Hello,

We supply small print shops that put transfers onto garments, banners and coated sheet. Many of them have outgrown their hand presses, and we would like you to design a manual bench-top heat press for them. We expect to sell about 400 a year at a middle price.

The heated face must be 600 x 800 mm, within 3 mm, because transfers and cover sheets come in that format. It works at 200 °C and should be even within 10 °C. Full pressing force is 5 kN, from one person pulling a handle with no more than 250 N. The shops have no compressed air. A busy shop makes about 200 pressings a day.

Operators set time and temperature on the machine. When the time is up the press must open by itself, and also when the power fails or the emergency button is hit. The hot plate should then stand at least 250 mm above the work at the front. Nobody should have to reach under it: at least 350 mm of the bed's depth must come clear for loading. Some help in lining up the work would be welcome.

Most work is up to 12 mm thick. Now and then there are boards of up to 35 mm, for which a short change of set-up is acceptable. Some shops also want to exchange the lower bed for a smaller one, with one common hand tool.

The presses stand side by side on benches in dry, linty rooms. Closed, each has 1,200 mm of depth, 950 mm of width and 850 mm of height, and nothing may swing into the next place. The mass limit is 160 kg. The outlet is 120 V, 30 A (NEMA 5-30), with at most 24 A drawn continuously. A test finger 12 mm thick and 80 mm long must not reach live parts.

Regards,
Purchasing

The designer's answer:

**What 5 kN asks of a 250 N pull**

Spread over the face, 5 kN is only about 0.01 N/mm². The difficulty is making it by hand, at the end of an arm long enough to reach the middle of the bed. I put the head on a rear pivot 564 mm behind the pressing axis. The moment there is 5 kN x 0.564 m = 2,820 Nm, so a plain handle at 250 N would have to be 11 m long. Without air, that leaves a toggle.

A swing-away head would also give free access to the bed. Turned aside on a rear column, an 800 mm plate reaches far beyond the 475 mm I have each side of centre. The head therefore opens upward, as a clamshell.

The lever turns on a top shaft, with a 168 mm crank and the handle 560 mm out. Two 149 mm links run from the knee to the arm, close to the pressing axis. The links push the arm at an effective 400 mm from its pivot, so they carry 5 x 564 / 400 = 7.0 kN together. I stop the knee 3.5° short of straight. Past the line it would lock, and the press could not open itself.

At that angle the links turn the lever back with 7.0 kN x 168 mm x sin 3.5° = 72 Nm. An electromagnet 355 mm from the top shaft needs about 200 N to hold this, and up to 80 N more against the spring plunger beside it. A 700 N magnet does it with room to spare.

Column plates, levers, links and arm plates are stacked with 1.5 mm gaps, which keeps the toggle's shafts short in bending. The arm's rear shaft is bent most. The links push the arm forward with 7.0 x cos 41° = 5.3 kN, and each of its bushes sits 23 mm from the middle of a column plate. That gives 2.65 kN x 23 mm = 61 Nm, or 153 MPa in a 15.94 mm shaft of 42CrMo4. Levers and links are 6 mm S355, and the arm's side plates 8 mm S355. For 200 pressings a day every pivot of arm and toggle has a PTFE-lined bush. The 12 mm ones on the link pins see the most, 3,500 / (12 x 7) = 42 MPa.

**Opening with the power off**

Two 1,100 N gas springs push the arm up at 178 mm from its pivot. That is 392 Nm, enough to balance about 70 kg at the pressing axis. They have almost no hold on the lever while the knee is nearly straight, so a spring plunger beside the magnet lifts the lever through its first 18 mm, or 3°. The gas springs then fold the knee. Dropping the magnet's current is all that opening needs, so timer, power cut and emergency button share one path. The button also drops a contactor in the heater circuit, which works even if the solid-state relay has failed shorted.

The arm stops on two rubber buffers at 20°. The plate's front edge has then risen 298 mm and its rear edge only 93 mm.

**Loading away from the heat**

A wider opening does not solve access. Even at 60° the rear edge would rise only about 250 mm, with hands still under the plate. I let the bed slide out 410 mm on ball slides instead.

The slides are rated at 100 kg a pair, or 981 N, so they cannot take 5 kN. The bed therefore floats on four coil springs at 15 N/mm each. Compressed 11 mm, they push up with about 660 N. Under the press the bed sinks 2 mm and a 114.3 mm tube beneath it lands on the deck. The slides then see 4 x 15 x 13 = 780 N plus about 100 N of drawer and runners, or 880 N. That is close to their rating, so the springs' tolerance must be fixed before release. When the head lifts, the bed rises clear and can be drawn out.

The bed is a folded 2 mm tray over half-lapped 5 mm ribs, 30 mm high. It carries a spigot that drops into a sleeve under the spring-borne carrier. A ball-knob screw and a long socket screw bear on a 20° cone and draw the bed down. Four turns of each free it, and the second needs one hex key.

**Thickness and the hot plate**

A knob turns an M24 spindle in a nut block in the arm. Its lead angle is about 2.5°, so it holds its setting. The head can rise 15 mm for thick work. The 25 mm felt pad lies loose, and lifting it out makes 40 mm. The spindle ends in a small toe on which the head tilts to settle flat. Two guide plates along the arm stop it turning.

The plate is aluminium A356, cast in a gravity die round four 550 W rods. Rods clamped in milled grooves would leave air gaps. Cast in, their legs lie 78 mm apart with 6 mm of metal under them. At 400 a year a die is reasonable. It asks for draft, even walls and machining stock, and for chaplets that hold the rods in place while the metal is poured.

The plate hangs from a 12 mm steel spreader through mica washers. A boss 250 mm from the centre moves 24e-6 x 180 x 250 = 1.1 mm when hot. Radial slots in the spreader allow 2 mm each way. A glass-fibre blanket covers the back, and a slotted guard goes over it. The guard's lip comes within about 5 mm of the plate's edge, too close for a 12 mm finger. A 250 °C cut-out with manual reset backs up the controller.

A guard with a window for the spreader would leave 350 x 506 mm of hot steel open to the hand. This one closes over it on both sides of the arm, and ahead of a slot that ends under the magnet box. At the head's top setting it still clears the box and the laser's bracket by 1.5 mm. Silicone caps cover the heads of the plate's screws, which stand up through it. The guard is aluminium, about 2.3 kg where steel would weigh 6.7 kg, because the opening has to lift it.

A cross-line laser sits on the arm's nose. Aimed at the bed when the drawer is home, it could only check work that is already laid. It therefore points down to the drawn-out bed. With the head open it stands 340 mm ahead of the pressing axis and 345 mm above the bed, tilted 11° forward. Its cross falls at 340 + 345 x tan 11° = 407 mm, and the middle of the drawn-out bed is at 410 mm. But the laser sits beside the arm, 89 mm left of the middle, and its cross falls as far to the left. With the head open, the holder's upper ball joint is 22 mm above the laser's centre. Turned sideways there by atan(89 / (345 + 22)) = 14°, the laser puts its cross in the middle, and it is then turned in its clamp until the lines lie square to the bed.

**Making and assembling it**

Apart from the casting's die and a simple cutting die for the silicone sheet on the pad, nothing justifies tooling. Frame, arm and levers are laser-cut plate with some sawn bar and tube, welded. Their pivots are reamed in line afterwards, because welding would pull finished bores out of line. Covers, drawer, tray and guard are laser-cut and folded, with 0.3 mm a side where they fit over or between the column plates. Shafts, posts and spindle are turned. Slides, gas springs, magnet, knobs, laser and mains parts are bought.

The order is:

1. Weld and coat the frame, then fit feet, strut seats, front cover and slides.
2. Fit springs and posts in the drawer, and screw the carrier to the posts as they stand. Screw the drawer to the slides' runners, then fit the bed.
3. Build the head on the cast plate and hang it in the arm.
4. Pin the arm to the column. Prop it up, fit the gas springs at full length, then screw in the buffers.
5. Fit lever, links and laser.
6. Wire up and close the covers. The controller goes in through a hatch in the housing's roof.

**Against the brief**

- Heated face: met, 598 x 798 mm after draft and milling.
- 200 °C, even within 10 °C: to be tested. My estimate is 195 to 204 °C with the head open.
- 5 kN at 250 N: missed. The pull peaks before the knee is nearly straight, while the pad is still being squeezed. With an assumed pad stiffness I estimate 4.5 kN at 250 N. A harder squeeze starts with the knee further from straight, so the pull grows faster than the force and the handle must go from 560 mm out to about 560 x (5 / 4.5)^1.5 = 656 mm, at the cost of more sweep and more weight for the opening to lift. Measuring a pad will settle its length.
- 200 pressings a day: life to be tested.
- Opens by itself: to be tested. The estimated margin is only 4 Nm at the worst point, against 2.4 Nm with the guard in steel. Ageing gas springs and the weight of the longer handle can use that up and leave a hand under the hot plate, so stronger springs or a longer plunger stroke must be worked out, at the cost of some pull and so of a handle longer still.
- 250 mm at the front: met, about 290 mm at the plate with the head set two turns down for full pressure, and about 310 mm under the laser over 12 mm work.
- 350 mm of bed clear: met, 410 mm.
- Time and temperature set on the machine: met, with a display and four keys on the panel.
- Help in lining up: met, the laser's cross falls on the drawn-out bed, where the work is laid. It lies within about 3 mm of the middle of the bed's depth, but 89 mm left of the middle of its width until the holder is turned 14° sideways.
- Work thickness: met, 15 mm, or 40 mm without the pad.
- Bed change with one tool: met, a 6 mm hex key. The smaller bed itself is still to be drawn.
- Space: met, about 1,010 deep, 834 wide and 753 mm high closed. The handle rises to about 1.1 m when open, and the 96 mm added to it lift it some 90 mm more, but it stays over its own place.
- Mass: estimated at 134 kg, to be weighed.
- Supply: met, 2,200 / 120 = 18.3 A.
- Test finger: met in the head, where the cut-out's tabs lie about 90 mm from the nearest opening that the finger fits. The column is to be probed.
- Linty rooms: not shown. Lint can pass the guard's louvres and clog the heat sink's 3 mm inlets, so screens and a cleaning interval must be worked out.
- Middle price: not costed. Parts, die and labour must be priced for 400 a year.

Some weak points remain. About 18 kg of aluminium takes 22 minutes to heat before losses, so I expect half an hour from cold. With the bed out, an estimated 240 N on its front edge lifts the rear feet, and about 50 N on a side edge makes the bed dip on its springs. Anyone leaning on the bed could tip the press, so its rear foot bar is bolted to the bench through two 9 mm holes. With 500 N on the front edge the bolts hold (500 - 240) x 587 / 561 = 272 N together. That load also acts 375 mm ahead of the middle of the moving rails, so the slides must be checked for it, and heavier ones chosen if they fall short. Two fully threaded M8 x 100 bolts with washers and lock nuts, for bench tops up to 45 mm, must still be added to the parts list. Only the slides' detent keeps the drawer home, so the operator must push it in before closing. If that is forgotten, the slides take the pressing force and can give way, so a catch must keep the arm up until the drawer is home. The guard's slot beneath the arm stays open, and a finger that goes in under the nose can touch the hot spreader. The slot needs a shield there. How hot the guard and the caps get is to be measured.

The bed's long ribs are notched where they bend most. Counting only the metal above the notch and the tray, I get about 200 MPa against a yield of 235. The welded cross rib fills the notch, but the first bed should be load-tested. The sum leaves out fatigue: the notch's life at 200 pressings a day must be calculated, and the ribs made deeper if it is too short.

**Open points**

The model that follows does not yet have:

- Before release: the surer opening, longer handle, drawer catch, slot shield, lint screens, bench bolts and the bed springs' tolerance.
- Can come later: the smaller bed, and the laser's sideways turn, which is set by hand on its ball joint.

design.py (build123d, millimetres) builds the pieces and their assembly, and ends with product, the parts list, where each made piece names the folder of its shop programs. Its other words: bodies: what moves as one, the first standing still; joins: how the copies of a body hold; joints: a tree, each at 0 in the pose drawn; after: joints that move first; holds_by: the pair that keeps a setting, or hand, or load; stops: copies that meet at the end of a range; loops: pins that close a linkage; couples: gears, screws, belts and cables; followers: pushed along until they touch; springs: their two ends; cables: drawn only; order: each copy with the way it comes from, and how far; show: about six seconds of the product at work; comes_out: pulls right out; yearly: how many are made in a year; spec: the ratings, loads, sizes and flows of such a product. Part 1 of 3:

FILE: design.py
"""Clamshell heat press, 600 x 800 platen, self-opening, with a slide-out bed; drawn shut. x runs from the column to the operator."""
from math import atan2, cos, degrees, dist, radians, sin, tan

from build123d import *


UP, DOWN, LEG = (Align.CENTER, Align.CENTER, Align.MIN), (Align.CENTER, Align.CENTER, Align.MAX), (Align.CENTER, Align.MIN)
CUT, SIDES = Mode.SUBTRACT, (-1, 1)
PITCH = {3: 0.5, 4: 0.7, 5: 0.8, 6: 1, 8: 1.25, 10: 1.5, 12: 1.75, 16: 2, 24: 3}  # ISO metric coarse


def step(point, length, angle):
    return point[0] + length * cos(radians(angle)), point[1] + length * sin(radians(angle))


def bearing(a, b):
    return degrees(atan2(b[1] - a[1], b[0] - a[0]))


def corners(x, y):
    return [(i * x, j * y) for i in SIDES for j in SIDES]


# Toggle; points in the side view are (x, z)
ARM_PIVOT, TOP_PIVOT = (-564, 322), (-257, 572)
CRANK, CRANK_ANGLE, LINK, SHORT_OF_STRAIGHT, OPENING = 168, -37.5, 149, 3.5, 20  # short of straight, it cannot lock itself
KNEE = step(TOP_PIVOT, CRANK, CRANK_ANGLE)
PIN = step(KNEE, LINK, CRANK_ANGLE - SHORT_OF_STRAIGHT)
BORE, SHAFT_D, SHAFT_THREAD, SHAFT_END, PIN_D = 16, 15.94, 12, 15, 12
BUSH_T, BUSH_L = 1, 7  # every toggle pivot turns in a flanged bush
LEVER_T, LEVER_R, GAP, SPACER_D, SPACER_WALL, END_PLAY = 6, 17, 1.5, 22, 2.5, 0.6
HANDLE, HANDLE_D, HANDLE_WALL, HANDLE_L, GRIP_D, GRIP_BORE, GRIP_L = (286, 433), 26.9, 2, 450, 30, 26, 152
LEVER_BACK, LEVER_BELLY = (60, 434), (100, 400)

# Frame
FRAME_Y, PLATE_T, BASE_Z, DECK_Z, NOSE_X, DECK_X, DECK_T, DECK_R = 86, 8, 28, 118, 200, -354, 6, 8
INNER_Y = FRAME_Y - PLATE_T
COLUMN_FRONT, COLUMN_BACK, COLUMN_HEEL, THROAT_Z, TIP_R = -359, -591, -521, 454, 16
HEEL_Z, BACK_Z, COLUMN_TOP_X, GUSSET = 228, (287, 372), -372, 45
THROAT_ANGLE = 43.3
FOOT_X, FOOT_Y, BAR_L, BAR_W, BAR_T = (-438, 123), 190, 420, 40, 10
BENCH_BOLT_Y = 150  # the rear foot bar is bolted to the bench
CONDUIT, CONDUIT_THREAD, HOSE_THREAD, SOCKET, SOCKET_THREAD = (-451, 407), 16, 20, (-340, 544), 12
FLOOR_T, HARNESS_X, HARNESS_Z, HARNESS, CLIP_Y, CLIP_D, CLIP_T, CLIP_REACH = 3, -486, (260, 425), (20, 5), 20, 12, 1.2, 14  # inside the column
LEVER_Y = INNER_Y - GAP - LEVER_T / 2
LINK_Y = LEVER_Y - GAP - LEVER_T
ARM_Y = LINK_Y - LEVER_T / 2 - GAP
ARM_IN, LEVER_IN, LEVER_OUT = ARM_Y - PLATE_T, LEVER_Y - LEVER_T / 2, LEVER_Y + LEVER_T / 2
TOP_SPACER, KNEE_SPACER, ARM_SPACER = [room - END_PLAY for room in (2 * LEVER_IN, 2 * LINK_Y - LEVER_T, INNER_Y - ARM_Y - BUSH_T)]

# Covers and control housing
SHEET, FIT = 2, 0.3  # a folded part's room on each side, for coat, bend and weld
COVER_Y, LINER_Y = FRAME_Y + FIT + SHEET, INNER_Y - FIT
FRONT_Z, FRONT_FLANGE, FRONT_SCREWS, SLOT_Z, SLOT_W = (DECK_Z + GUSSET + 3, THROAT_Z - 1), 18, [(-368, 439), (-342, 134)], (294, 444), 16
FRONT_LIP, APRON_L, FLANGE_CHAMFER = 12, 59, 11
REAR_Z, REAR_FLANGE, REAR_SCREWS, REAR_EAR_SCREW, REAR_LEAN, REAR_TOP = (30, 225), 16, [(-512, 47), (-512, 208)], (-548, 373), 50, 392
THROAT_START, THROAT_L, THROAT_RISE, THROAT_DEPTH = (-356, 457), 100, 44, 11
THROAT_SCREWS = [step(step(THROAT_START, s, THROAT_ANGLE), THROAT_DEPTH, THROAT_ANGLE + 90) for s in (-6, 70)]
ROOF_START, ROOF_L, ROOF_ANGLE = (-593, 396), 433, 55.5
CHEEK_BULGE, CHEEK_EDGE = (-288, 670), [(-283, 570), (-361, 570), (-575, 360), (-575, 340), (ROOF_START[0], 340), (ROOF_START[0], 388)]
HOUSING_SCREWS, CHEEK_NOTCH = [(-324, 578), (-583, 350)], (-313, 570)
HATCH_AT, HATCH, HATCH_OPENING, HATCH_SCREWS = 295, (160, 190), (128, 170), corners(72, 70)  # in the roof, in line with the controller
VENT_FIRST, VENT_LAST, VENT_L, VENTS, VENT_W = (-365, 641), (-528, 456), (70, 20), 17, 4
VENT_TAIL = [(-537, 452), (-533, 440), (-577, 396)]
PANEL_AT, PANEL_TILT, PANEL_V, PANEL_STEP, PANEL_LIP = (-324, 682), 23, (-120, 55), -98, 11
PANEL = Plane((PANEL_AT[0], 0, PANEL_AT[1]), x_dir=(0, 1, 0), z_dir=(cos(radians(PANEL_TILT)), 0, sin(radians(PANEL_TILT))))
FASCIA, FASCIA_T, WINDOW, WINDOW_V, KEY_D = (122, 80), 1, (78, 48), 5, 8
KEYS = [(-21 + 22 * k, -30) for k in range(4)]
STOP_AT, STOP_HOLE, RING_D = (30, -83), 22.3, 60  # 22 mm control station hole, IEC 60947-5-1
BOARD, BOARD_T, BOARD_HOLES, STANDOFF_L = (120, 80), 1.6, corners(55, 34), 12
HEADER_U, HEADER_H, DISPLAY_T = 38, 2.5, 7  # the display stands on two pin headers
PLUGS = {name: (-42 + 12 * k, 34) for k, name in enumerate(("supply", "stop", "magnet", "relay", "contactor", "switch", "laser", "sensor"))}
SUPPLY_AT, SUPPLY_HOLES = (38, 50), 55  # on the throat cover
CORD_AT, BREAKER_AT, BREAKER_CUT, FUSE_AT = (5, 70), (-56, 145), (22, 44.5), (-56, 200)  # on the rear cover
CONTACTOR_AT, CONTACTOR, CONTACTOR_HOLES, INLETS_AT, INLET = (-21, 150), (33.5, 50.5, 47), 60, (48, 66), (32, 3)
CONTACTOR_SCREWS = [(CONTACTOR_AT[0], CONTACTOR_AT[1] + s * CONTACTOR_HOLES / 2) for s in SIDES]
SINK_AT, SINK, SINK_HOLES, RELAY_HOLES = (35, 155), (70, 120, 50), 90, 47.6
SINK_THREADS = [(0, s * span / 2, z) for s in SIDES for span, z in ((SINK_HOLES, 0), (RELAY_HOLES, SINK[2] - 12))]
EARTH_Y, REAR_BOND, GUARD_BOND, CLINCH_HOLE = 20, (-45, 80), (-255, 100), 5.4

# Arm, magnet and laser
ARM_Z, ARM_HUB_R, ARM_NOSE, ARM_STEP, ARM_TOP_T, ARM_TOP_X = (348, 394), 23, 145, (66, 366), 4, (-268, 62)
ARM_SHOULDER, ARM_NECK, ARM_HOLLOW, ARM_KEEL = -275, -347, -285, -335  # the shoulder clears the throat when open
ARM_CONDUIT, BLOCK_SCREW = (-191, 371), (14, 371)
BLOCK, BLOCK_X, BLOCK_Z, BLOCK_THREADS = (60, 2 * ARM_IN - 0.4, 25), -2, 360, [(10, 19, PIN), (8, 14, BLOCK_SCREW)]
WIREWAY, WIREWAY_D = (-21, 377), 8  # (y, z), through the nut block
BOX_T, BOX_Z, BOX_X, BOX_SCREWS, LID_SCREW_Z, LID_THREAD = 3, 359, 70, [(88, 383), (118, 383)], 374, 8
BOX_Y = ARM_Y + FIT + BOX_T
MAGNET_X, MAGNET_D, MAGNET_H, DISC_T, CUSHION_T, BRIDGE, BRIDGE_THREAD, STEM_L = 98, 60, 30, 10, 3, (40, 16), 11, 29
DISC_Z = BOX_Z + BOX_T + MAGNET_H
BRIDGE_Z = DISC_Z + DISC_T + CUSHION_T + BRIDGE[1] / 2
PLUNGER_Y, PLUNGER_D, PLUNGER_L, PLUNGER_PIN, PLUNGER_STROKE, KICK = 44, 16, 58, 7.5, 20, 18  # lifts the lever until the gas springs take over
SWITCH_SCREWS = [(97.5, 375), (108, 375)]
BRACKET_T, BRACKET_W, BRACKET_X, BRACKET_DROP, BALL_DROP, HOLDER_STUD = 4, 32, 317, 26, 15, 11
HOLDER = (BRACKET_X + 2 * BRACKET_T, -BOX_Y - 2 * BRACKET_T - BRACKET_W / 2, BOX_Z - BRACKET_T - BALL_DROP)
BALL_1 = (15, 0)
BALL_2 = step(BALL_1, 40, -66)
LASER_TILT, LASER_D = 81, 15  # with the head open it points at the middle of the drawn-out bed's depth
LASER_AT = step(BALL_2, 34, LASER_TILT - 90)
LASER_SEAT = Location((LASER_AT[0], 0, LASER_AT[1]), (0, 90 - LASER_TILT, 0))
CLAMP_SCREWS = [LASER_SEAT * Location((LASER_D / 2 + 5, 0, z), (0, 90, 0)) for z in (-7, 7)]
STRUT_FOOT, STRUT_HEAD, STRUT_RISE, STUD_L = (-402, 94), (-385, 329), 16, 20  # gas springs
STRUT_FREE, STRUT_STROKE = 298, 80  # at full length 0.7 degrees past the buffers
SEAT_D, SEAT_L, SEAT_PILOT, SEAT_PILOT_L = 30, INNER_Y - ARM_IN, 16, PLATE_T - 0.5
STRUT_L = dist(STRUT_FOOT, STRUT_HEAD)
STOP_W, STOP_T, STOP_REACH, BUFFER_D, BUFFER_H, BUFFER_Y = 30, 12, 185, 30, 15, ARM_Y - PLATE_T / 2
STOP_BAR = step(step(ARM_PIVOT, STOP_REACH, OPENING), ARM_HUB_R + BUFFER_H, OPENING + 90)  # its rubber buffers end the opening

# Bed and drawer
PLATEN, CORNER_R = (600, 800), 4
SLIDE_L, SLIDE_H, SLIDE_T, SLIDE_WEB, SLIDE_Z, TRAVEL = 550, 53, 19, 2, 91, 410  # heavy-duty ball slide
ACCESS_D, FIXED_HOLES, MOVING_HOLES, TAB_L = 10, (60, 200, 350, 490), (25, 275, 525), 4
COLUMN_THREADS = FRONT_SCREWS + REAR_SCREWS + HOUSING_SCREWS + [(NOSE_X - x, SLIDE_Z) for x in FIXED_HOLES]
DRAWER_T, DRAWER_Y, DRAWER_X, DRAWER_Z, DRAWER_NOTCH = 3, 145, (-350, 238), (50, 135), (-245, 92)
DRAWER_UNDER = DRAWER_Z[1] - DRAWER_T
PULL, PULL_D, PULL_WALL, CHEEK_R, PLUG_T, PLUG_L = (305, 94), 32, 1.5, 15, 8, 12
PULL_L, PLUG_D = 2 * (DRAWER_Y - DRAWER_T - PLUG_T), PULL_D - 2 * PULL_WALL - 0.4
CHEEK_CROWN, CHEEK_HOLLOW, CHEEK_HEEL, SCALLOP, SCALLOP_R = (275, 124), (258, 83), 243, (76, 40), 26
RUNNER, RUNNER_T, RUNNER_X, RUNNER_SCREWS, RUNNER_SCREW_Y = (30, 60), 5, NOSE_X - SLIDE_L / 2, (-205, 25, 255), 120
POSTS, POST_D, POST_STEM, POST_THREADS = corners(100, 58), 22, 11.94, [(6, 13), (8, 15)]
SPRING_L, SPRING_FREE, SPRING_WIRE, SINKING = 22, 33, 2.5, 2
POST_BORE, POST_BUSH_D, POST_FLANGE, OVERTRAVEL = 12.8, 16, (24, 3), 2  # a bush in each spring guides its post, with play for the weldments, and stops it off the deck
POST_Z, POST_BUSH_H = DRAWER_UNDER - POST_FLANGE[1], DRAWER_T + SPRING_L - SINKING - OVERTRAVEL
SUPPORT_D, SUPPORT_WALL, SUPPORT_Z = 114.3, 10, DECK_Z + SINKING
BED_Z, TRAY_H, PAD_T, SILICONE_T = 218, 32, 25, 6
CARRIER, RIB_T, RIB_X, RIB_Y = (250, 180), 5, (-225, -75, 75, 225), (-80, 80)
CARRIER_Z = BED_Z - 2 * PLATE_T
SLEEVE_D, SLEEVE_BORE = 60, 40  # it carries both screws, and backs the spigot above and below their tips
SPIGOT_D, SPIGOT_L, SPIGOT_NECK, SPIGOT_GROOVE, SPIGOT_TENON, LOCK_Z, LOCK_L = SLEEVE_BORE - 0.2, 64, 32, 23, 14, 170, 85
SPIGOT_LEAD, PEG_HOLE, PEG_MOUTH = 6, 14.5, 24  # lead the bed into its seat
CLAMP_Z, CLAMP_L = 165, 130  # the second screw that holds the spigot
GROOVE_Z, CONE_ANGLE = 11, 20  # the screws bear on the groove's conical flank and draw the bed down
SPIGOT_Z, CONE_L = BED_Z - PLATE_T - SPIGOT_L, (SPIGOT_D - SPIGOT_NECK) / 2 / tan(radians(CONE_ANGLE))
LOCK_TIP, CLAMP_TIP = [SPIGOT_D / 2 - (z - d / 2 - SPIGOT_Z - GROOVE_Z) * tan(radians(CONE_ANGLE)) for z, d in ((LOCK_Z, 10), (CLAMP_Z, 8))]

# Head; heights from the heated face
FACE_Z = BED_Z + TRAY_H + PAD_T + SILICONE_T
PLATEN_T, PARTING, RIB_H, BOSS_H, DRAFT, CAST_R = 11, 6, 18, 37, 3, 3
GATE_FACE = 1 - PLATEN[0] / 2  # the rear edge is milled where the gates were
BOSSES, BOSS_D, CORNER_BOSSES, CORNER_D = corners(150, 200), 44, corners(282, 382), 26
MICA_D, MICA_T, FLOAT, GROWTH = 40, 3, 0.5, 4  # the spreader floats between mica washers, in slots that let the hot platen grow
HEATER_X, HEATER_D, HEATER_HALF, HEATER_Y, HEATER_BEND, HEATER_Z, HEATER_RIB = (-234, -78, 78, 234), 8, 39, 382, 12, 10, 18  # cast-in loops
CHAPLET_D, SADDLE_D, SADDLE_Z, CHAPLET_Y = 6, 12, HEATER_Z + 2, (-345, -115, 115, 345)  # in the die each leg lies on chaplets, under saddle pins
CHAPLETS = [(x + s * HEATER_HALF, y) for x in HEATER_X for s in SIDES for y in CHAPLET_Y]
TERMINAL_X, TERMINAL_Z, TERMINAL_PAD, TERMINAL_PAD_H = HEATER_HALF - 2 * HEATER_BEND, 35, (48, 20), 24
PAD_X, PAD_Y, PAD_SIZE, CUTOUT_Y, CUTOUT_HOLES, SENSOR_Y, BOND_Y = HEATER_X[0], 145, (30, 110), 168, 40, 122, 100  # instrument pad, its live tabs beyond a finger's reach from the guard's notch
WOOL, WOOL_T = (PLATEN[0] - 6, PLATEN[1] - 6), 12
SPREADER, SPREADER_T, TAIL_X, GUIDE, GUIDE_T, GUIDE_PLAY = (344, 500), 12, -234, (26, 76), 8, 0.5
SPREADER_Z = FACE_Z + BOSS_H + MICA_T
SPREADER_TOP, DISTANCE_L = SPREADER_Z + SPREADER_T, SPREADER_T + 2 * MICA_T + FLOAT
CUP_D, CUP_H, CUP_SCREWS, COLLAR_D, COLLAR_H = 56, 12, [step((0, 0), 22, 90 * k) for k in range(4)], 30, 6
TOE_D, TOE_H, SWIVEL_PLAY = 12, 0.8, 1  # the head tilts on the spindle's toe
SPINDLE_D, SPINDLE_L, SPINDLE_ROOT, SPINDLE_RELIEF, KNOB_BORE, KNOB_SEAT, FLAT, FLAT_L = 24, 104, 19.6, 6, 16, 22, 1.5, 10
KNOB_D, KNOB_H, KNOB_HUB, KNOB_SCREW_Z, KNOB_TURN = 100, 46, 25, 7, -29
LIFT, DROP = BLOCK_Z - SPREADER_TOP - CUP_H, SPREADER_TOP + SPINDLE_L - ARM_Z[1]  # full pressure is two turns down from where the head touches
GUARD, GUARD_T, GUARD_R, SKIRT_ANGLE, SKIRT_L, PILLAR_L, GUARD_GAP = (604, 804), 1.5, 3, 73, 35, 23, 3
SKIRT_LIP = 8  # turned in all round to 5 from the platen, it keeps fingers from the live terminals
GUARD_SLOT_X, SCREW_PORT = 110, 32  # the slot under the arm ends ahead of the magnet's screw; the platen screws stand through ports
GUARD_Z = FACE_Z + BOSS_H + PILLAR_L
LOUVRES, LOUVRE_PITCH, LOUVRE, LOUVRE_AT, HEAD_CONDUIT = 9, 36, (18, 4), 19.5, (-210, 125)


# Shared features

def fold(plane, at, heading, width, angle, t, leg=0, r=None):
    """Bends the sheet on plane up (+) or down at the edge whose middle is at, adds a plain leg, and returns the leg's plane."""
    edge, axis = plane.location * Pos(*at) * Rot(0, 0, heading - 90), t + (r or t) if angle > 0 else -(r or t)
    section = Face.make_rect(width, t, Plane.XZ).moved(Pos(0, 0, t / 2))
    add(edge * Solid.revolve(section, abs(angle), Axis((0, 0, axis), (angle, 0, 0))))
    place = edge * Pos(0, 0, axis) * Rot(angle, 0, 0) * Pos(0, 0, -axis)
    if leg:
        add(place * Pos(-width / 2, 0) * Solid.make_box(width, leg, t))
    return Plane(place)


def holes(d, points, mode=CUT):
    with Locations(*points):
        Circle(d / 2, mode=mode)


def radial_slots(d, points):
    """Slots that point at the middle of the platen."""
    for p in points:
        with Locations(p):
            SlotCenterToCenter(GROWTH, d, rotation=bearing((0, 0), p), mode=CUT)


def cross_holes(d, points):
    """Holes right through, along y."""
    with Locations(*[Location((x, 0, z), (90, 0, 0)) for x, z in points]):
        Hole(d / 2)


def tapped(d, depth, *places):
    """Blind threads, with the tap drill three pitches deeper."""
    with Locations(*places):
        Cylinder(d / 2, depth, align=DOWN, mode=CUT)
        Cylinder((d - PITCH[d]) / 2, depth + 3 * PITCH[d], align=DOWN, mode=CUT)


def turned(*profile):
    """Revolves a profile of (diameter, z) about z."""
    add(Solid.revolve(Face(Wire.make_polygon([(d / 2, 0, z) for d, z in profile])), 360, Axis.Z))


def hexagon(across, z, height, mode=Mode.ADD):
    add(Solid.extrude(Face(Wire.make_polygon([(*step((0, 0), across / 3 ** 0.5, 60 * k), z) for k in range(6)])), (0, 0, height)), mode=mode)


def make_ring(outer, inner, height):
    with BuildPart() as ring:
        Cylinder(outer / 2, height, align=UP)
        Hole(inner / 2)
    return ring.part


# Frame

def make_column_plate(left):
    top = TOP_PIVOT[1] + TIP_R
    with BuildPart() as plate:
        with BuildSketch(Plane.XZ) as side:
            Polygon((COLUMN_HEEL, BASE_Z), (NOSE_X, BASE_Z), (NOSE_X, DECK_Z), (COLUMN_FRONT + GUSSET, DECK_Z), (COLUMN_FRONT, DECK_Z + GUSSET),
                    (COLUMN_FRONT, THROAT_Z), step(TOP_PIVOT, TIP_R, THROAT_ANGLE - 90), (TOP_PIVOT[0], top), (COLUMN_TOP_X, top),
                    (COLUMN_BACK, BACK_Z[1]), (COLUMN_BACK, BACK_Z[0]), (COLUMN_HEEL, HEEL_Z), align=None)
            fillet([v for v in side.vertices() if DECK_Z <= v.Y <= DECK_Z + GUSSET], DECK_R + DECK_T)
            holes(2 * TIP_R, [TOP_PIVOT], Mode.ADD)
            with Locations(*[(x, BASE_Z) for x in FOOT_X]):
                Rectangle(BAR_W + 0.4, BAR_T, align=LEG, mode=CUT)
            holes(BORE, [ARM_PIVOT, TOP_PIVOT])
            holes(CONDUIT_THREAD if left else HOSE_THREAD, [CONDUIT])
            holes(4, COLUMN_THREADS)
            holes(4.5, THROAT_SCREWS + [REAR_EAR_SCREW])
            holes(SEAT_PILOT + 0.5, [STRUT_FOOT])
            if left:
                holes(SOCKET_THREAD, [SOCKET])
        extrude(amount=PLATE_T / 2, both=True)
    return plate.part

def make_deck():
    front = NOSE_X - DECK_T - DECK_R
    with BuildPart() as deck:
        with BuildSketch():
            with Locations(((DECK_X + front) / 2, 0)):
                Rectangle(front - DECK_X, 2 * INNER_Y)
        extrude(amount=DECK_T)
        fold(Plane.XY, (front, 0), 0, 2 * INNER_Y, -90, DECK_T, DECK_Z - BASE_Z - DECK_T - DECK_R, DECK_R)
    return deck.part


def make_foot_bar():
    with BuildPart() as bar:
        with BuildSketch():
            Rectangle(BAR_W, BAR_L)
            holes(10, [(0, s * FOOT_Y) for s in SIDES])
            holes(9, [(0, s * BENCH_BOLT_Y) for s in SIDES])
            holes(4, [(0, s * EARTH_Y) for s in SIDES])
        extrude(amount=BAR_T)
    return bar.part


def make_stop_bar():
    with BuildPart() as bar:
        with BuildSketch():
            Rectangle(STOP_W, 2 * INNER_Y)
            holes(8, [(0, s * BUFFER_Y) for s in SIDES])
        extrude(amount=STOP_T)
    return bar.part


def make_column_floor():  # closes the mains compartment below and in front
    with BuildPart() as floor:
        with BuildSketch():
            with Locations(((COLUMN_HEEL + DECK_X) / 2, 0)):
                Rectangle(DECK_X - COLUMN_HEEL, 2 * INNER_Y)
            holes(24, [(FOOT_X[0], s * EARTH_Y) for s in SIDES])
        extrude(amount=FLOOR_T)
        fold(Plane.XY, (DECK_X, 0), 0, 2 * INNER_Y, 90, FLOOR_T, DECK_Z - DECK_T - BASE_Z - BAR_T - 2 * FLOOR_T)
    return floor.part


def make_harness_bar():  # keeps the wires off the arm and the gas springs
    with BuildPart() as bar:
        with BuildSketch():
            Rectangle(HARNESS[0], 2 * INNER_Y)
            holes(4, [(0, s * (CLIP_Y + CLIP_REACH)) for s in SIDES])
        extrude(amount=HARNESS[1])
    return bar.part


def make_strut_seat():
    top = SEAT_L + SEAT_PILOT_L
    with BuildPart() as seat:
        turned((10, 0), (SEAT_D, 0), (SEAT_D, SEAT_L), (SEAT_PILOT, SEAT_L), (SEAT_PILOT, top - 0.5), (SEAT_PILOT - 1, top), (10, top))
    return seat.part

def make_shaft(half):
    end = half + SHAFT_END
    with BuildPart() as shaft:
        turned((0, 0), (SHAFT_D, 0), (SHAFT_D, half - 1.5), (SHAFT_D - 1.5, half), (SHAFT_THREAD, half), (SHAFT_THREAD, end - 1.3), (SHAFT_THREAD - 2.6, end), (0, end))
        mirror(about=Plane.XY)
    return shaft.part


def make_spacer(length):
    return make_ring(SPACER_D, SPACER_D - 2 * SPACER_WALL, length)


# Covers and control housing

FRONT = Plane((COLUMN_FRONT + 2 * SHEET, 0, 0), x_dir=(0, -1, 0), z_dir=(-1, 0, 0))
REAR = Plane((COLUMN_HEEL - 2 * SHEET, 0, 0), x_dir=(0, 1, 0), z_dir=(1, 0, 0))


def slope(start, angle):
    return Plane((start[0], 0, start[1]), x_dir=(0, -1, 0), z_dir=(-sin(radians(angle)), 0, cos(radians(angle))))


THROAT, ROOF = slope(THROAT_START, THROAT_ANGLE), slope(ROOF_START, ROOF_ANGLE).offset(-SHEET)


def channel(plane, span, leg):
    """A cover's web, with a flange round each column plate."""
    middle, length, half = sum(span) / 2, span[1] - span[0], COVER_Y - 2 * SHEET
    add(plane.location * Pos(-half, span[0]) * Solid.make_box(2 * half, length, SHEET))
    for s in SIDES:
        fold(plane, (s * half, middle), 90 - 90 * s, length, 90, SHEET, leg)


def make_front_cover():
    width, heel = 2 * (COVER_Y - 2 * SHEET), COLUMN_FRONT - FRONT_FLANGE
    with BuildPart() as cover:
        channel(FRONT, FRONT_Z, FRONT_FLANGE)
        chamfer([e for e in cover.edges().filter_by(Axis.Y) if dist((e.center().X, e.center().Z), (heel, FRONT_Z[1])) < 1], FLANGE_CHAMFER)
        fold(FRONT, (0, FRONT_Z[1]), 90, width, THROAT_ANGLE - 90, SHEET, FRONT_LIP)
        apron = fold(FRONT, (0, FRONT_Z[0]), 270, width, -45, SHEET, APRON_L)  # down the gussets to the deck
        for s in SIDES:
            with BuildSketch(fold(apron, (s * width / 2, APRON_L / 2), 90 - 90 * s, APRON_L, 90, SHEET)):
                Polygon((-APRON_L / 2, 0), (APRON_L / 2, 0), (APRON_L / 2 - (s < 0) * FRONT_FLANGE, FRONT_FLANGE), ((s > 0) * FRONT_FLANGE - APRON_L / 2, FRONT_FLANGE), align=None)
            extrude(amount=SHEET)
        with BuildSketch(FRONT):
            with Locations(*[(s * (ARM_Y - PLATE_T / 2), sum(SLOT_Z) / 2) for s in SIDES]):
                SlotOverall(SLOT_Z[1] - SLOT_Z[0], SLOT_W, rotation=90)
        extrude(amount=SHEET, mode=CUT)
        cross_holes(4.5, FRONT_SCREWS)
    return cover.part


def make_rear_cover():
    width, lean = 2 * (LINER_Y - 2 * SHEET), radians(REAR_LEAN)
    slant = (REAR.origin.X - COLUMN_BACK - 3 * SHEET * (1 - cos(lean))) / sin(lean)
    with BuildPart() as cover:
        channel(REAR, REAR_Z, REAR_FLANGE)
        middle = fold(REAR, (0, REAR_Z[1]), 90, width, -REAR_LEAN, SHEET, slant)
        upper = fold(middle, (0, slant), 90, width, REAR_LEAN, SHEET, REAR_TOP - middle.from_local_coords((0, slant)).Z - 2 * SHEET * sin(lean))
        for s in SIDES:
            fold(upper, (s * width / 2, REAR_EAR_SCREW[1] - upper.origin.Z), 90 - 90 * s, 26, 90, SHEET, REAR_EAR_SCREW[0] - COLUMN_BACK + 8)
        with BuildSketch(REAR):
            holes(20.3, [CORD_AT], Mode.ADD)
            holes(12.3, [FUSE_AT], Mode.ADD)
            holes(4, [REAR_BOND], Mode.ADD)
            holes(4.5, [(SINK_AT[0], SINK_AT[1] + s * SINK_HOLES / 2) for s in SIDES], Mode.ADD)
            holes(CLINCH_HOLE, CONTACTOR_SCREWS, Mode.ADD)
            with Locations(BREAKER_AT):
                Rectangle(*BREAKER_CUT)
            with Locations(INLETS_AT), GridLocations(8, 0, 5, 1):  # air for the heat sink
                SlotOverall(*INLET, rotation=90)
        extrude(amount=SHEET, mode=CUT)
        cross_holes(4.5, REAR_SCREWS)
        cross_holes(CLINCH_HOLE, [REAR_EAR_SCREW])
    return cover.part


def make_throat_cover():
    half = LINER_Y - 2 * SHEET
    with BuildPart() as cover:
        with BuildSketch(THROAT):
            Rectangle(2 * half, THROAT_L, align=LEG)
            holes(3.5, [(y, SUPPLY_AT[1] + s * SUPPLY_HOLES / 2) for s in SIDES for y in (-SUPPLY_AT[0], 15)])
        extrude(amount=SHEET)
        fold(THROAT, (0, THROAT_L), 90, 2 * half, 90 - THROAT_ANGLE, SHEET, THROAT_RISE)
        for s in SIDES:
            with BuildSketch(fold(THROAT, (s * half, 40), 90 - 90 * s, 80, 90, SHEET)):
                with Locations((s * 7, 0)):
                    Rectangle(94, 16, align=LEG)
            extrude(amount=SHEET)
        cross_holes(CLINCH_HOLE, THROAT_SCREWS)
    return cover.part


def make_housing():
    half = COVER_Y - 2 * SHEET
    low = step(ROOF_START, 2 * SHEET, ROOF_ANGLE - 90)
    high = step(low, ROOF_L, ROOF_ANGLE)
    with BuildPart() as housing:
        with BuildSketch(ROOF):
            Rectangle(2 * half, ROOF_L, align=LEG)
            with Locations((0, HATCH_AT)):
                RectangleRounded(*HATCH_OPENING, 3, mode=CUT)
                holes(CLINCH_HOLE, HATCH_SCREWS)
        extrude(amount=SHEET)
        for s in SIDES:
            fold(ROOF, (s * half, ROOF_L / 2), 90 - 90 * s, ROOF_L, -90, SHEET)
        with BuildSketch(Plane.XZ.offset(COVER_Y - SHEET), Plane.XZ.offset(-COVER_Y)):
            with BuildLine():
                Polyline(*CHEEK_EDGE, low, high)
                ThreePointArc(high, CHEEK_BULGE, CHEEK_EDGE[0])
            make_face()
            for k in range(VENTS):
                share = k / (VENTS - 1)
                with Locations(Vector(VENT_FIRST) * (1 - share) + Vector(VENT_LAST) * share):
                    SlotOverall(VENT_L[0] * (1 - share) + VENT_L[1] * share, VENT_W, rotation=90 + PANEL_TILT, mode=CUT)
            Polygon(*VENT_TAIL, align=None, mode=CUT)
            holes(4.5, HOUSING_SCREWS)
            holes(6, [CHEEK_NOTCH])
        extrude(amount=SHEET)
    return housing.part


def make_hatch():
    with BuildPart() as hatch:
        with BuildSketch():
            RectangleRounded(*HATCH, 5)
            holes(4.5, HATCH_SCREWS)
        extrude(amount=SHEET)
    return hatch.part


def panel_openings():
    with Locations((0, WINDOW_V)):
        RectangleRounded(*WINDOW, 1, mode=CUT)
    holes(KEY_D + 1, KEYS)


def make_panel():
    with BuildPart() as panel:
        with BuildSketch():
            with Locations((0, PANEL_STEP)):
                Rectangle(2 * (COVER_Y - SHEET), PANEL_V[1] - PANEL_STEP, align=LEG)
            with Locations((0, PANEL_V[0])):
                Rectangle(2 * INNER_Y - 1, PANEL_STEP - PANEL_V[0], align=LEG)
            panel_openings()
            holes(STOP_HOLE, [STOP_AT])
            holes(4.2, BOARD_HOLES)
        extrude(amount=SHEET)
        fold(Plane.XY, (0, PANEL_V[1]), 90, 2 * FRAME_Y - 6, PANEL_TILT, SHEET, PANEL_LIP)
    return panel.part


def make_fascia():
    with BuildPart() as fascia:
        with BuildSketch():
            RectangleRounded(*FASCIA, 1.5)
            panel_openings()
        extrude(amount=FASCIA_T)
    return fascia.part


def make_board():
    with BuildPart() as board:
        with BuildSketch():
            Rectangle(*BOARD)
            holes(3.2, BOARD_HOLES)
        extrude(amount=BOARD_T)
    return board.part


# Arm and toggle

def make_arm_plate(left):
    (x, z), (low, high) = ARM_PIVOT, ARM_Z
    with BuildPart() as plate:
        with BuildSketch(Plane.XZ) as side:
            Polygon((x, z - ARM_HUB_R), (ARM_KEEL, z - ARM_HUB_R), (ARM_HOLLOW, low), (ARM_STEP[0], low), ARM_STEP, (ARM_NOSE, ARM_STEP[1]),
                    (ARM_NOSE, high), (ARM_SHOULDER, high), (ARM_NECK, z + ARM_HUB_R), (x, z + ARM_HUB_R), align=None)
            fillet([v for v in side.vertices() if ARM_NECK <= v.X <= ARM_SHOULDER], 15)
            holes(2 * ARM_HUB_R, [ARM_PIVOT], Mode.ADD)
            holes(BORE + 2 * BUSH_T, [ARM_PIVOT])
            holes(PIN_D, [PIN])
            holes(10.5, [STRUT_HEAD])
            holes(9, [BLOCK_SCREW])
            holes(6, BOX_SCREWS)
            if left:
                holes(CONDUIT_THREAD, [ARM_CONDUIT])
                holes(3, SWITCH_SCREWS)
        extrude(amount=PLATE_T / 2, both=True)
        tapped(4, LID_THREAD, Location((ARM_NOSE, 0, LID_SCREW_Z), (0, 90, 0)))
    return plate.part


def make_arm_top():
    with BuildPart() as top:
        with BuildSketch():
            with Locations((sum(ARM_TOP_X) / 2, 0)):
                Rectangle(ARM_TOP_X[1] - ARM_TOP_X[0], 2 * ARM_IN)
            holes(SPINDLE_D + 3, [(0, 0)])
        extrude(amount=ARM_TOP_T)
    return top.part


def make_nut_block():
    with BuildPart() as block:
        with Locations((BLOCK_X, 0)):
            Box(*BLOCK, align=UP)
        Hole(SPINDLE_D / 2)
        with Locations(Location((0, WIREWAY[0], WIREWAY[1] - BLOCK_Z), (0, 90, 0))):
            Hole(WIREWAY_D / 2)
        for d, depth, (x, z) in BLOCK_THREADS:
            tapped(d, depth, *[Location((x, s * BLOCK[1] / 2, z - BLOCK_Z), (-90 * s, 0, 0)) for s in SIDES])
    return block.part


def make_magnet_box():
    floor, middle, half = Plane.XY.offset(BOX_Z), (BOX_X + ARM_NOSE) / 2, BOX_Y - 2 * BOX_T
    with BuildPart() as box:
        with BuildSketch(floor):
            with Locations((middle, 0)):
                Rectangle(ARM_NOSE - BOX_X, 2 * half)
            holes(9, [(MAGNET_X, 0)])
        extrude(amount=BOX_T)
        for s in SIDES:
            fold(floor, (middle, s * half), 90 * s, ARM_NOSE - BOX_X, 90, BOX_T, ARM_Z[1] - BOX_Z - 2 * BOX_T)
        cross_holes(6.6, BOX_SCREWS)
    return box.part


def make_box_lid():
    with BuildPart() as lid:
        with BuildSketch(Plane.YZ):
            with Locations((0, BOX_Z)):
                RectangleRounded(2 * BOX_Y, ARM_Z[1] - BOX_Z, 2, align=LEG)
            holes(4.5, [(s * (ARM_Y - PLATE_T / 2), LID_SCREW_Z) for s in SIDES])
        extrude(amount=SHEET)
    return lid.part


def make_laser_bracket():
    strip, y, tab = Plane.XY.offset(BOX_Z), HOLDER[1], ARM_NOSE - BOX_X - 5
    with BuildPart() as bracket:
        with BuildSketch(strip):
            with Locations(((BOX_X + BRACKET_X) / 2, y)):
                Rectangle(BRACKET_X - BOX_X, BRACKET_W)
        extrude(amount=BRACKET_T)
        fold(strip, (BOX_X + tab / 2, y + BRACKET_W / 2), 90, tab, 90, BRACKET_T, ARM_Z[1] - BOX_Z - 2 * BRACKET_T)
        with BuildSketch(fold(strip, (BRACKET_X, y), 0, BRACKET_W, -90, BRACKET_T, BRACKET_DROP)):
            holes(5.5, [(0, BALL_DROP)], Mode.ADD)
        extrude(amount=BRACKET_T, mode=CUT)
        with BuildSketch(Plane.XZ):
            with Locations(*[(x - 3, z) for x, z in BOX_SCREWS]):
                SlotCenterToCenter(8, 6.6)
        extrude(amount=FRAME_Y, mode=CUT)
    return bracket.part


def make_lever():
    back, belly = [[step(p, LEVER_R, CRANK_ANGLE + 90 * s) for p in (TOP_PIVOT, KNEE)] for s in (1, -1)]
    tip = [step(HANDLE, HANDLE_D / 2, 188 - 60 * s) for s in (1, -1)]
    with BuildPart() as lever:
        with BuildSketch(Plane.XZ):
            with BuildLine():
                ThreePointArc(back[0], step(TOP_PIVOT, LEVER_R, CRANK_ANGLE + 180), belly[0])
                Line(*back)
                Line(*belly)
                ThreePointArc(back[1], LEVER_BACK, tip[0])
                ThreePointArc(belly[1], LEVER_BELLY, tip[1])
                RadiusArc(*tip, -HANDLE_D / 2)  # cupped for the handle
            make_face()
            holes(BORE, [KNEE])
            holes(BORE + 2 * BUSH_T, [TOP_PIVOT])
            holes(9, [(MAGNET_X, BRIDGE_Z)])
        extrude(amount=LEVER_T / 2, both=True)
    return lever.part


def make_handle():
    return make_ring(HANDLE_D, HANDLE_D - 2 * HANDLE_WALL, HANDLE_L)


def make_link():
    with BuildPart() as link:
        with BuildSketch():
            SlotCenterPoint((LINK / 2, 0), (LINK, 0), 2 * LEVER_R)
            holes(BORE + 2 * BUSH_T, [(0, 0)])
            holes(PIN_D + 2 * BUSH_T, [(LINK, 0)])
        extrude(amount=LEVER_T / 2, both=True)
    return link.part


def make_bridge():
    with BuildPart() as bridge:
        Box(BRIDGE[0], 2 * LEVER_IN, BRIDGE[1])
        Hole(9 / 2)
        with Locations((0, PLUNGER_Y)):
            Hole(PLUNGER_D / 2)
        tapped(8, BRIDGE_THREAD, *[Location((0, s * LEVER_IN, 0), (-90 * s, 0, 0)) for s in SIDES])
    return bridge.part


def make_armature():
    top = DISC_T + STEM_L
    with BuildPart() as disc:
        turned((0, 0), (MAGNET_D - 1, 0), (MAGNET_D, 0.5), (MAGNET_D, DISC_T - 0.5), (MAGNET_D - 1, DISC_T), (8, DISC_T), (8, top - 1), (6, top), (0, top))
    return disc.part


def make_cushion():  # lets the armature settle flat on the magnet
    return make_ring(30, 8, CUSHION_T)


# Head

def make_spindle():
    top, relief = SPINDLE_L + KNOB_SEAT, COLLAR_H + SPINDLE_RELIEF
    with BuildPart() as spindle:
        turned((0, 0), (TOE_D, 0), (COLLAR_D, TOE_H), (COLLAR_D, COLLAR_H), (SPINDLE_ROOT, COLLAR_H), (SPINDLE_ROOT, relief), (SPINDLE_D, relief),
               (SPINDLE_D, SPINDLE_L - 2), (SPINDLE_D - 4, SPINDLE_L), (KNOB_BORE - 0.1, SPINDLE_L), (KNOB_BORE - 0.1, top - 1), (KNOB_BORE - 2.1, top), (0, top))
        with Locations((KNOB_BORE / 2 - FLAT, 0, SPINDLE_L + KNOB_SCREW_Z)):  # flat for the knob's screw
            Box(5, KNOB_BORE, FLAT_L, align=(Align.MIN, Align.CENTER, Align.CENTER), mode=CUT)
    return spindle.part


def make_swivel_cup():
    with BuildPart() as cup:
        turned((COLLAR_D + 1, 0), (CUP_D, 0), (CUP_D, CUP_H - 1), (CUP_D - 2, CUP_H), (SPINDLE_D + 0.5, CUP_H), (SPINDLE_D + 0.5, COLLAR_H + SWIVEL_PLAY), (COLLAR_D + 1, COLLAR_H + SWIVEL_PLAY))
        with Locations(*CUP_SCREWS):
            Hole(6 / 2)
    return cup.part


def make_spreader():
    with BuildPart() as spreader:
        with BuildSketch():
            RectangleRounded(*SPREADER, 5)
            with Locations((TAIL_X / 2, 0)):
                Rectangle(-TAIL_X, 2 * (ARM_Y + GUIDE_PLAY))
            radial_slots(SPACER_D + 0.5, BOSSES)
            holes(6.6, CUP_SCREWS)
        extrude(amount=SPREADER_T)
    return spreader.part


def make_guide():  # keeps the head from turning
    with BuildPart() as guide:
        with BuildSketch(Plane.XZ):
            RectangleRounded(*GUIDE, 3, align=(Align.MIN, Align.MIN))
        extrude(amount=GUIDE_T / 2, both=True)
    return guide.part

def make_heat_platen(stock=0):
    """With stock: the casting before it is machined."""
    field, heater = (2 * HEATER_HALF - HEATER_RIB, 2 * HEATER_Y - HEATER_RIB), make_heater()
    with BuildPart() as platen:
        with BuildSketch(Plane.XY.offset(PARTING)) as outline:
            RectangleRounded(*PLATEN, CORNER_R)
        extrude(amount=RIB_H - PARTING, taper=DRAFT)
        extrude(outline.sketch, amount=-PARTING - stock, taper=3 * DRAFT)
        with BuildSketch(Plane.XY.offset(RIB_H), mode=Mode.PRIVATE) as fields:  # the sunk fields between the ribs that hold the rods
            with GridLocations(2 * HEATER_HALF, 0, 2 * len(HEATER_X) - 1, 1):
                Rectangle(*field)
            with Locations((PAD_X, PAD_Y)):
                Rectangle(2 * HEATER_HALF, PAD_SIZE[1] + 10, mode=CUT)
            with Locations(*BOSSES):
                Rectangle(2 * HEATER_HALF, BOSS_D + 12, mode=CUT)
            with Locations(*[(x, HEATER_Y) for x in HEATER_X]):
                Rectangle(2 * HEATER_HALF, TERMINAL_PAD[1] + 12, mode=CUT)
        hollows = extrude(fields.sketch, amount=PLATEN_T - RIB_H, taper=DRAFT, mode=Mode.PRIVATE).solids()
        add([h.fillet(CAST_R, h.edges() - h.faces().sort_by(Axis.Z)[-1].edges()) for h in hollows], mode=CUT)
        for d, places in ((BOSS_D, BOSSES), (CORNER_D, CORNER_BOSSES)):
            with BuildSketch(Plane.XY.offset(RIB_H)):
                holes(d, places, Mode.ADD)
            extrude(amount=BOSS_H - RIB_H + stock, taper=DRAFT)
        with BuildSketch(Plane.XY.offset(RIB_H)):
            with Locations(*[(x, HEATER_Y) for x in HEATER_X]):
                SlotOverall(*TERMINAL_PAD)
        extrude(amount=TERMINAL_PAD_H - RIB_H, taper=5 * DRAFT)
        roots = platen.edges().filter_by_position(Axis.Z, RIB_H - 0.1, RIB_H + 0.1)
        fillet([e for e in roots if e.is_closed or abs(e.center().Y - HEATER_Y) <= TERMINAL_PAD[1] / 2 + 0.1], CAST_R)
        with BuildSketch(Plane.XY.offset(RIB_H)):  # the pockets that the saddle pins leave
            holes(SADDLE_D, CHAPLETS, Mode.ADD)
        extrude(amount=SADDLE_Z - RIB_H, taper=DRAFT, mode=CUT)
        if not stock:
            split(bisect_by=Plane.YZ.offset(GATE_FACE))
            with Locations(*CHAPLETS):
                Cylinder(CHAPLET_D / 2, HEATER_Z, align=UP, mode=CUT)
            with Locations(*[(x, 0) for x in HEATER_X]):
                add(heater, mode=CUT)
            for d, depth, z, places in PLATEN_THREADS:
                tapped(d, depth, *[(x, y, z) for x, y in places])
    return platen.part


CUTOUT_SCREWS = [(PAD_X, CUTOUT_Y + s * CUTOUT_HOLES / 2) for s in SIDES]
PLATEN_THREADS = [(16, 23, BOSS_H, BOSSES), (8, 16, BOSS_H, CORNER_BOSSES), (4, 10, RIB_H, [(PAD_X, BOND_Y)]),
                  (3, 7, RIB_H, CUTOUT_SCREWS), (6, 10, RIB_H, [(PAD_X, SENSOR_Y)])]

def make_insulation():  # the blanket as it lies round bosses and instruments
    with BuildPart() as mat:
        with BuildSketch():
            RectangleRounded(*WOOL, 5)
            holes(BOSS_D + 2 * CAST_R, BOSSES)
            with Locations(*CORNER_BOSSES):
                Rectangle(CORNER_D + 10, CORNER_D + 10, mode=CUT)
            with Locations(*[(x, HEATER_Y) for x in HEATER_X]):
                SlotOverall(*TERMINAL_PAD, mode=CUT)
            with Locations((PAD_X, PAD_Y)):
                RectangleRounded(*PAD_SIZE, 5, mode=CUT)
        extrude(amount=WOOL_T)
    return mat.part


def make_guard():
    flare, lap = SKIRT_L * cos(radians(SKIRT_ANGLE)), GUARD_R - 0.5
    notch = ARM_Y + GUIDE_PLAY + GUIDE_T + GUARD_GAP
    with BuildPart() as guard:
        with BuildSketch():
            Rectangle(*GUARD)
            radial_slots(9, CORNER_BOSSES)
            holes(20.3, [HEAD_CONDUIT])
            holes(4, [GUARD_BOND])
        extrude(amount=GUARD_T)
        for heading in (0, 90, 180, 270):
            reach, width = GUARD[::-1] if heading % 180 else GUARD
            skirt = fold(Plane.XY, step((0, 0), reach / 2, heading), heading, width, -SKIRT_ANGLE, GUARD_T, r=GUARD_R)
            with BuildSketch(skirt):
                half = width / 2 + lap
                Polygon((-half, 0), (half, 0), (half + flare, SKIRT_L), (-half - flare, SKIRT_L), align=None)
                if heading != 180:
                    with Locations((0, LOUVRE_AT)), GridLocations(LOUVRE_PITCH, 0, LOUVRES, 1):
                        SlotOverall(*LOUVRE, rotation=90, mode=CUT)
            extrude(amount=GUARD_T)
            half = width / 2 + flare - FIT
            with BuildSketch(fold(skirt, (0, SKIRT_L), 90, 2 * half, SKIRT_ANGLE - 180, GUARD_T, r=GUARD_R)):  # the lip, mitred
                Polygon((-half, 0), (half, 0), (half - SKIRT_LIP, SKIRT_LIP), (SKIRT_LIP - half, SKIRT_LIP), align=None)
            extrude(amount=GUARD_T)
        with BuildSketch():  # slot under the arm, open to the rear, and ports for the platen screws
            with Locations((GUARD_SLOT_X, 0)):
                Rectangle(GUARD[0], 2 * notch, align=(Align.MAX, Align.CENTER))
            holes(SCREW_PORT, BOSSES, Mode.ADD)
        extrude(amount=SKIRT_L + 10, both=True, mode=CUT)
    return guard.part


# Drawer and bed

def make_drawer():
    top, half, (back, front), low = Plane.XY.offset(DRAWER_UNDER), DRAWER_Y - 2 * DRAWER_T, DRAWER_X, DRAWER_Z[0]
    front, high = front - 2 * DRAWER_T, DRAWER_UNDER - DRAWER_T
    with BuildPart() as drawer:
        with BuildSketch(top):
            with Locations(((back + front) / 2, 0)):
                Rectangle(front - back, 2 * half)
            with Locations((back, 0)):
                RectangleRounded(2 * (DRAWER_NOTCH[0] - back), 2 * DRAWER_NOTCH[1], 5, mode=CUT)
            holes(SUPPORT_D + 4, [(0, 0)])
            holes(POST_BUSH_D + 0.2, POSTS)
            holes(9, [(RUNNER_X + x, s * RUNNER_SCREW_Y) for x in RUNNER_SCREWS for s in SIDES])
        extrude(amount=DRAWER_T)
        for s in SIDES:
            fold(top, ((back + front) / 2, s * half), 90 * s, front - back, -90, DRAWER_T)
        with BuildSketch(Plane.XZ.offset(DRAWER_Y - DRAWER_T), Plane.XZ.offset(-DRAWER_Y)) as cheek:
            with BuildLine():
                brow, chin = step(PULL, CHEEK_R, 55), step(PULL, CHEEK_R, -120)
                Polyline((CHEEK_HEEL, low), (back, low), (back, high), (front, high))
                ThreePointArc((front, high), CHEEK_CROWN, brow)
                ThreePointArc(brow, step(PULL, CHEEK_R, -30), chin)
                ThreePointArc(chin, CHEEK_HOLLOW, (CHEEK_HEEL, low))
            make_face()
            fillet(cheek.vertices().group_by(Axis.Y)[0], 4)
            holes(6.6, [PULL])
        extrude(amount=DRAWER_T)
        with BuildSketch(fold(top, (front, 0), 0, 2 * half, -90, DRAWER_T)):
            Rectangle(2 * (DRAWER_Y - DRAWER_T) - 1, high - low, align=LEG)
            holes(2 * SCALLOP_R, [(s * SCALLOP[0], high - SCALLOP[1]) for s in SIDES])
        extrude(amount=DRAWER_T)
    return drawer.part


def make_runner():  # steel angle
    with BuildPart() as runner:
        with BuildSketch(Plane.YZ):
            Rectangle(RUNNER[0], RUNNER_T, align=(Align.MIN, Align.MAX))
            Rectangle(RUNNER_T, RUNNER[1], align=(Align.MIN, Align.MAX))
        extrude(amount=SLIDE_L / 2, both=True)
        with Locations(*[(s * x, RUNNER_SCREW_Y - FRAME_Y - SLIDE_T) for x in RUNNER_SCREWS for s in SIDES]):  # to fit either side
            Hole(9 / 2)
        cross_holes(4, [(SLIDE_L / 2 - x, SLIDE_Z - DRAWER_UNDER) for x in MOVING_HOLES])
        cross_holes(ACCESS_D, [(SLIDE_L / 2 - x, SLIDE_Z - DRAWER_UNDER) for x in FIXED_HOLES])
    return runner.part


def make_pull_tube():
    return make_ring(PULL_D, PULL_D - 2 * PULL_WALL, PULL_L)


def make_pull_plug():
    top = PLUG_T + PLUG_L
    with BuildPart() as plug:
        turned((6, 0), (PULL_D - 2, 0), (PULL_D, 1), (PULL_D, PLUG_T), (PLUG_D, PLUG_T), (PLUG_D, top - 1), (PLUG_D - 2, top), (6, top))
    return plug.part


def make_post():
    seat, top = DRAWER_Z[1] + SPRING_L - POST_Z, CARRIER_Z - POST_Z
    with BuildPart() as post:
        turned((0, 0), (POST_STEM - 1, 0), (POST_STEM, 0.5), (POST_STEM, seat), (POST_D, seat), (POST_D, top), (0, top))
        tapped(*POST_THREADS[0], Rot(180, 0, 0))
        tapped(*POST_THREADS[1], (0, 0, top))
    return post.part


def make_post_bush():
    d, t = POST_FLANGE
    with BuildPart() as bush:
        turned((POST_BORE, -t), (d, -t), (d, 0), (POST_BUSH_D, 0), (POST_BUSH_D, POST_BUSH_H), (POST_BORE, POST_BUSH_H))
    return bush.part


def make_bed_spring():
    return make_ring(POST_D, POST_D - 2 * SPRING_WIRE, SPRING_L)


def make_carrier_tube(outer, inner, foot, lock_hole, clamp_hole):
    """A tube from foot up to the carrier, with holes for the two screws that hold the spigot."""
    with BuildPart() as tube:
        add(make_ring(outer, inner, CARRIER_Z - foot))
        with Locations(Location((0, 0, LOCK_Z - foot), (0, 90, 0))):
            Cylinder(lock_hole / 2, outer, align=UP, mode=CUT)
        with Locations(Location((0, 0, CLAMP_Z - foot), (90, 0, 0))):
            Cylinder(clamp_hole / 2, outer, align=UP, mode=CUT)
    return tube.part


def make_support():
    return make_carrier_tube(SUPPORT_D, SUPPORT_D - 2 * SUPPORT_WALL, SUPPORT_Z, 11, 9)


def make_spigot_sleeve():
    return make_carrier_tube(SLEEVE_D, SLEEVE_BORE, SPIGOT_Z, 10, 8)


def make_carrier(centre=SLEEVE_BORE + 1, pegs=9):
    with BuildPart() as plate:
        with BuildSketch():
            RectangleRounded(*CARRIER, 8)
            holes(centre, [(0, 0)])
            holes(pegs, POSTS)
        extrude(amount=PLATE_T)
    return plate.part


def make_bed_plate():  # the heads of the posts' screws key it
    with BuildPart() as plate:
        add(make_carrier(SPIGOT_NECK + 0.5, PEG_HOLE))
        with Locations(*[Location((x, y, 0), (180, 0, 0)) for x, y in POSTS]):
            CounterSinkHole(PEG_HOLE / 2, PEG_MOUTH / 2, counter_sink_angle=90)
    return plate.part


def make_spigot():
    over, top = GROOVE_Z + SPIGOT_GROOVE, SPIGOT_L + SPIGOT_TENON
    with BuildPart() as spigot:
        turned((0, 0), (SPIGOT_D - 6, 0), (SPIGOT_D, 3), (SPIGOT_D, GROOVE_Z), (SPIGOT_NECK, GROOVE_Z + CONE_L), (SPIGOT_NECK, over),
               (SPIGOT_D, over + SPIGOT_LEAD), (SPIGOT_D, SPIGOT_L), (SPIGOT_NECK, SPIGOT_L), (SPIGOT_NECK, top), (0, top))
    return spigot.part


def make_tray():
    flat = [size - 4 * SHEET for size in PLATEN]
    with BuildPart() as tray:
        with BuildSketch():
            Rectangle(*flat)
        extrude(amount=SHEET)
        for heading in (0, 90, 180, 270):
            reach, width = flat[::-1] if heading % 180 else flat
            with BuildSketch(fold(Plane.XY, step((0, 0), reach / 2, heading), heading, width, -90, SHEET)):
                Rectangle(width + 2 * SHEET - 0.4, TRAY_H - 2 * SHEET, align=LEG)
            extrude(amount=SHEET)
    return tray.part


def make_rib(span, crossings, notch_up):  # half-lapped
    height = TRAY_H - SHEET
    with BuildPart() as rib:
        with BuildSketch(Plane.XZ) as side:
            Rectangle(span - 2 * SHEET - 1, height, align=LEG)
            chamfer(side.vertices().group_by(Axis.Y)[-1], 4)
            with Locations(*[(x, height * notch_up) for x in crossings]):
                Rectangle(RIB_T + 0.3, height, mode=CUT)
        extrude(amount=RIB_T / 2, both=True)
    return rib.part


def make_long_rib():
    return make_rib(PLATEN[1], RIB_Y, False)


def make_cross_rib():
    return make_rib(PLATEN[0], RIB_X, True)


def make_pad(thickness=PAD_T):
    with BuildPart() as pad:
        with BuildSketch():
            RectangleRounded(*PLATEN, CORNER_R)
        extrude(amount=thickness)
    return pad.part


# Bought parts

def make_screw(d, length, button=False):
    """ISO 4762 socket cap screw, or ISO 7380 button head."""
    head = {3: 5.7, 4: 7.6, 6: 10.5, 10: 17.5}[d] if button else {3: 5.5, 6: 10, 8: 13, 16: 24}[d]
    high = 0.55 * d if button else d
    with BuildPart() as screw:
        Cylinder(head / 2, high, align=UP)
        fillet(screw.edges().sort_by(Axis.Z)[-1], 0.85 * high if button else 0.1 * d)
        Cylinder(d / 2, length, align=DOWN)
        hexagon(0.6 * d if button else 0.8 * d, 0.45 * high, high, CUT)
    return screw.part


def make_screw_cap():  # keeps hands off a platen screw's hot head
    with BuildPart() as cap:
        turned((24, 0), (28, 0), (28, 17), (0, 17), (0, 15), (24, 15))
    return cap.part
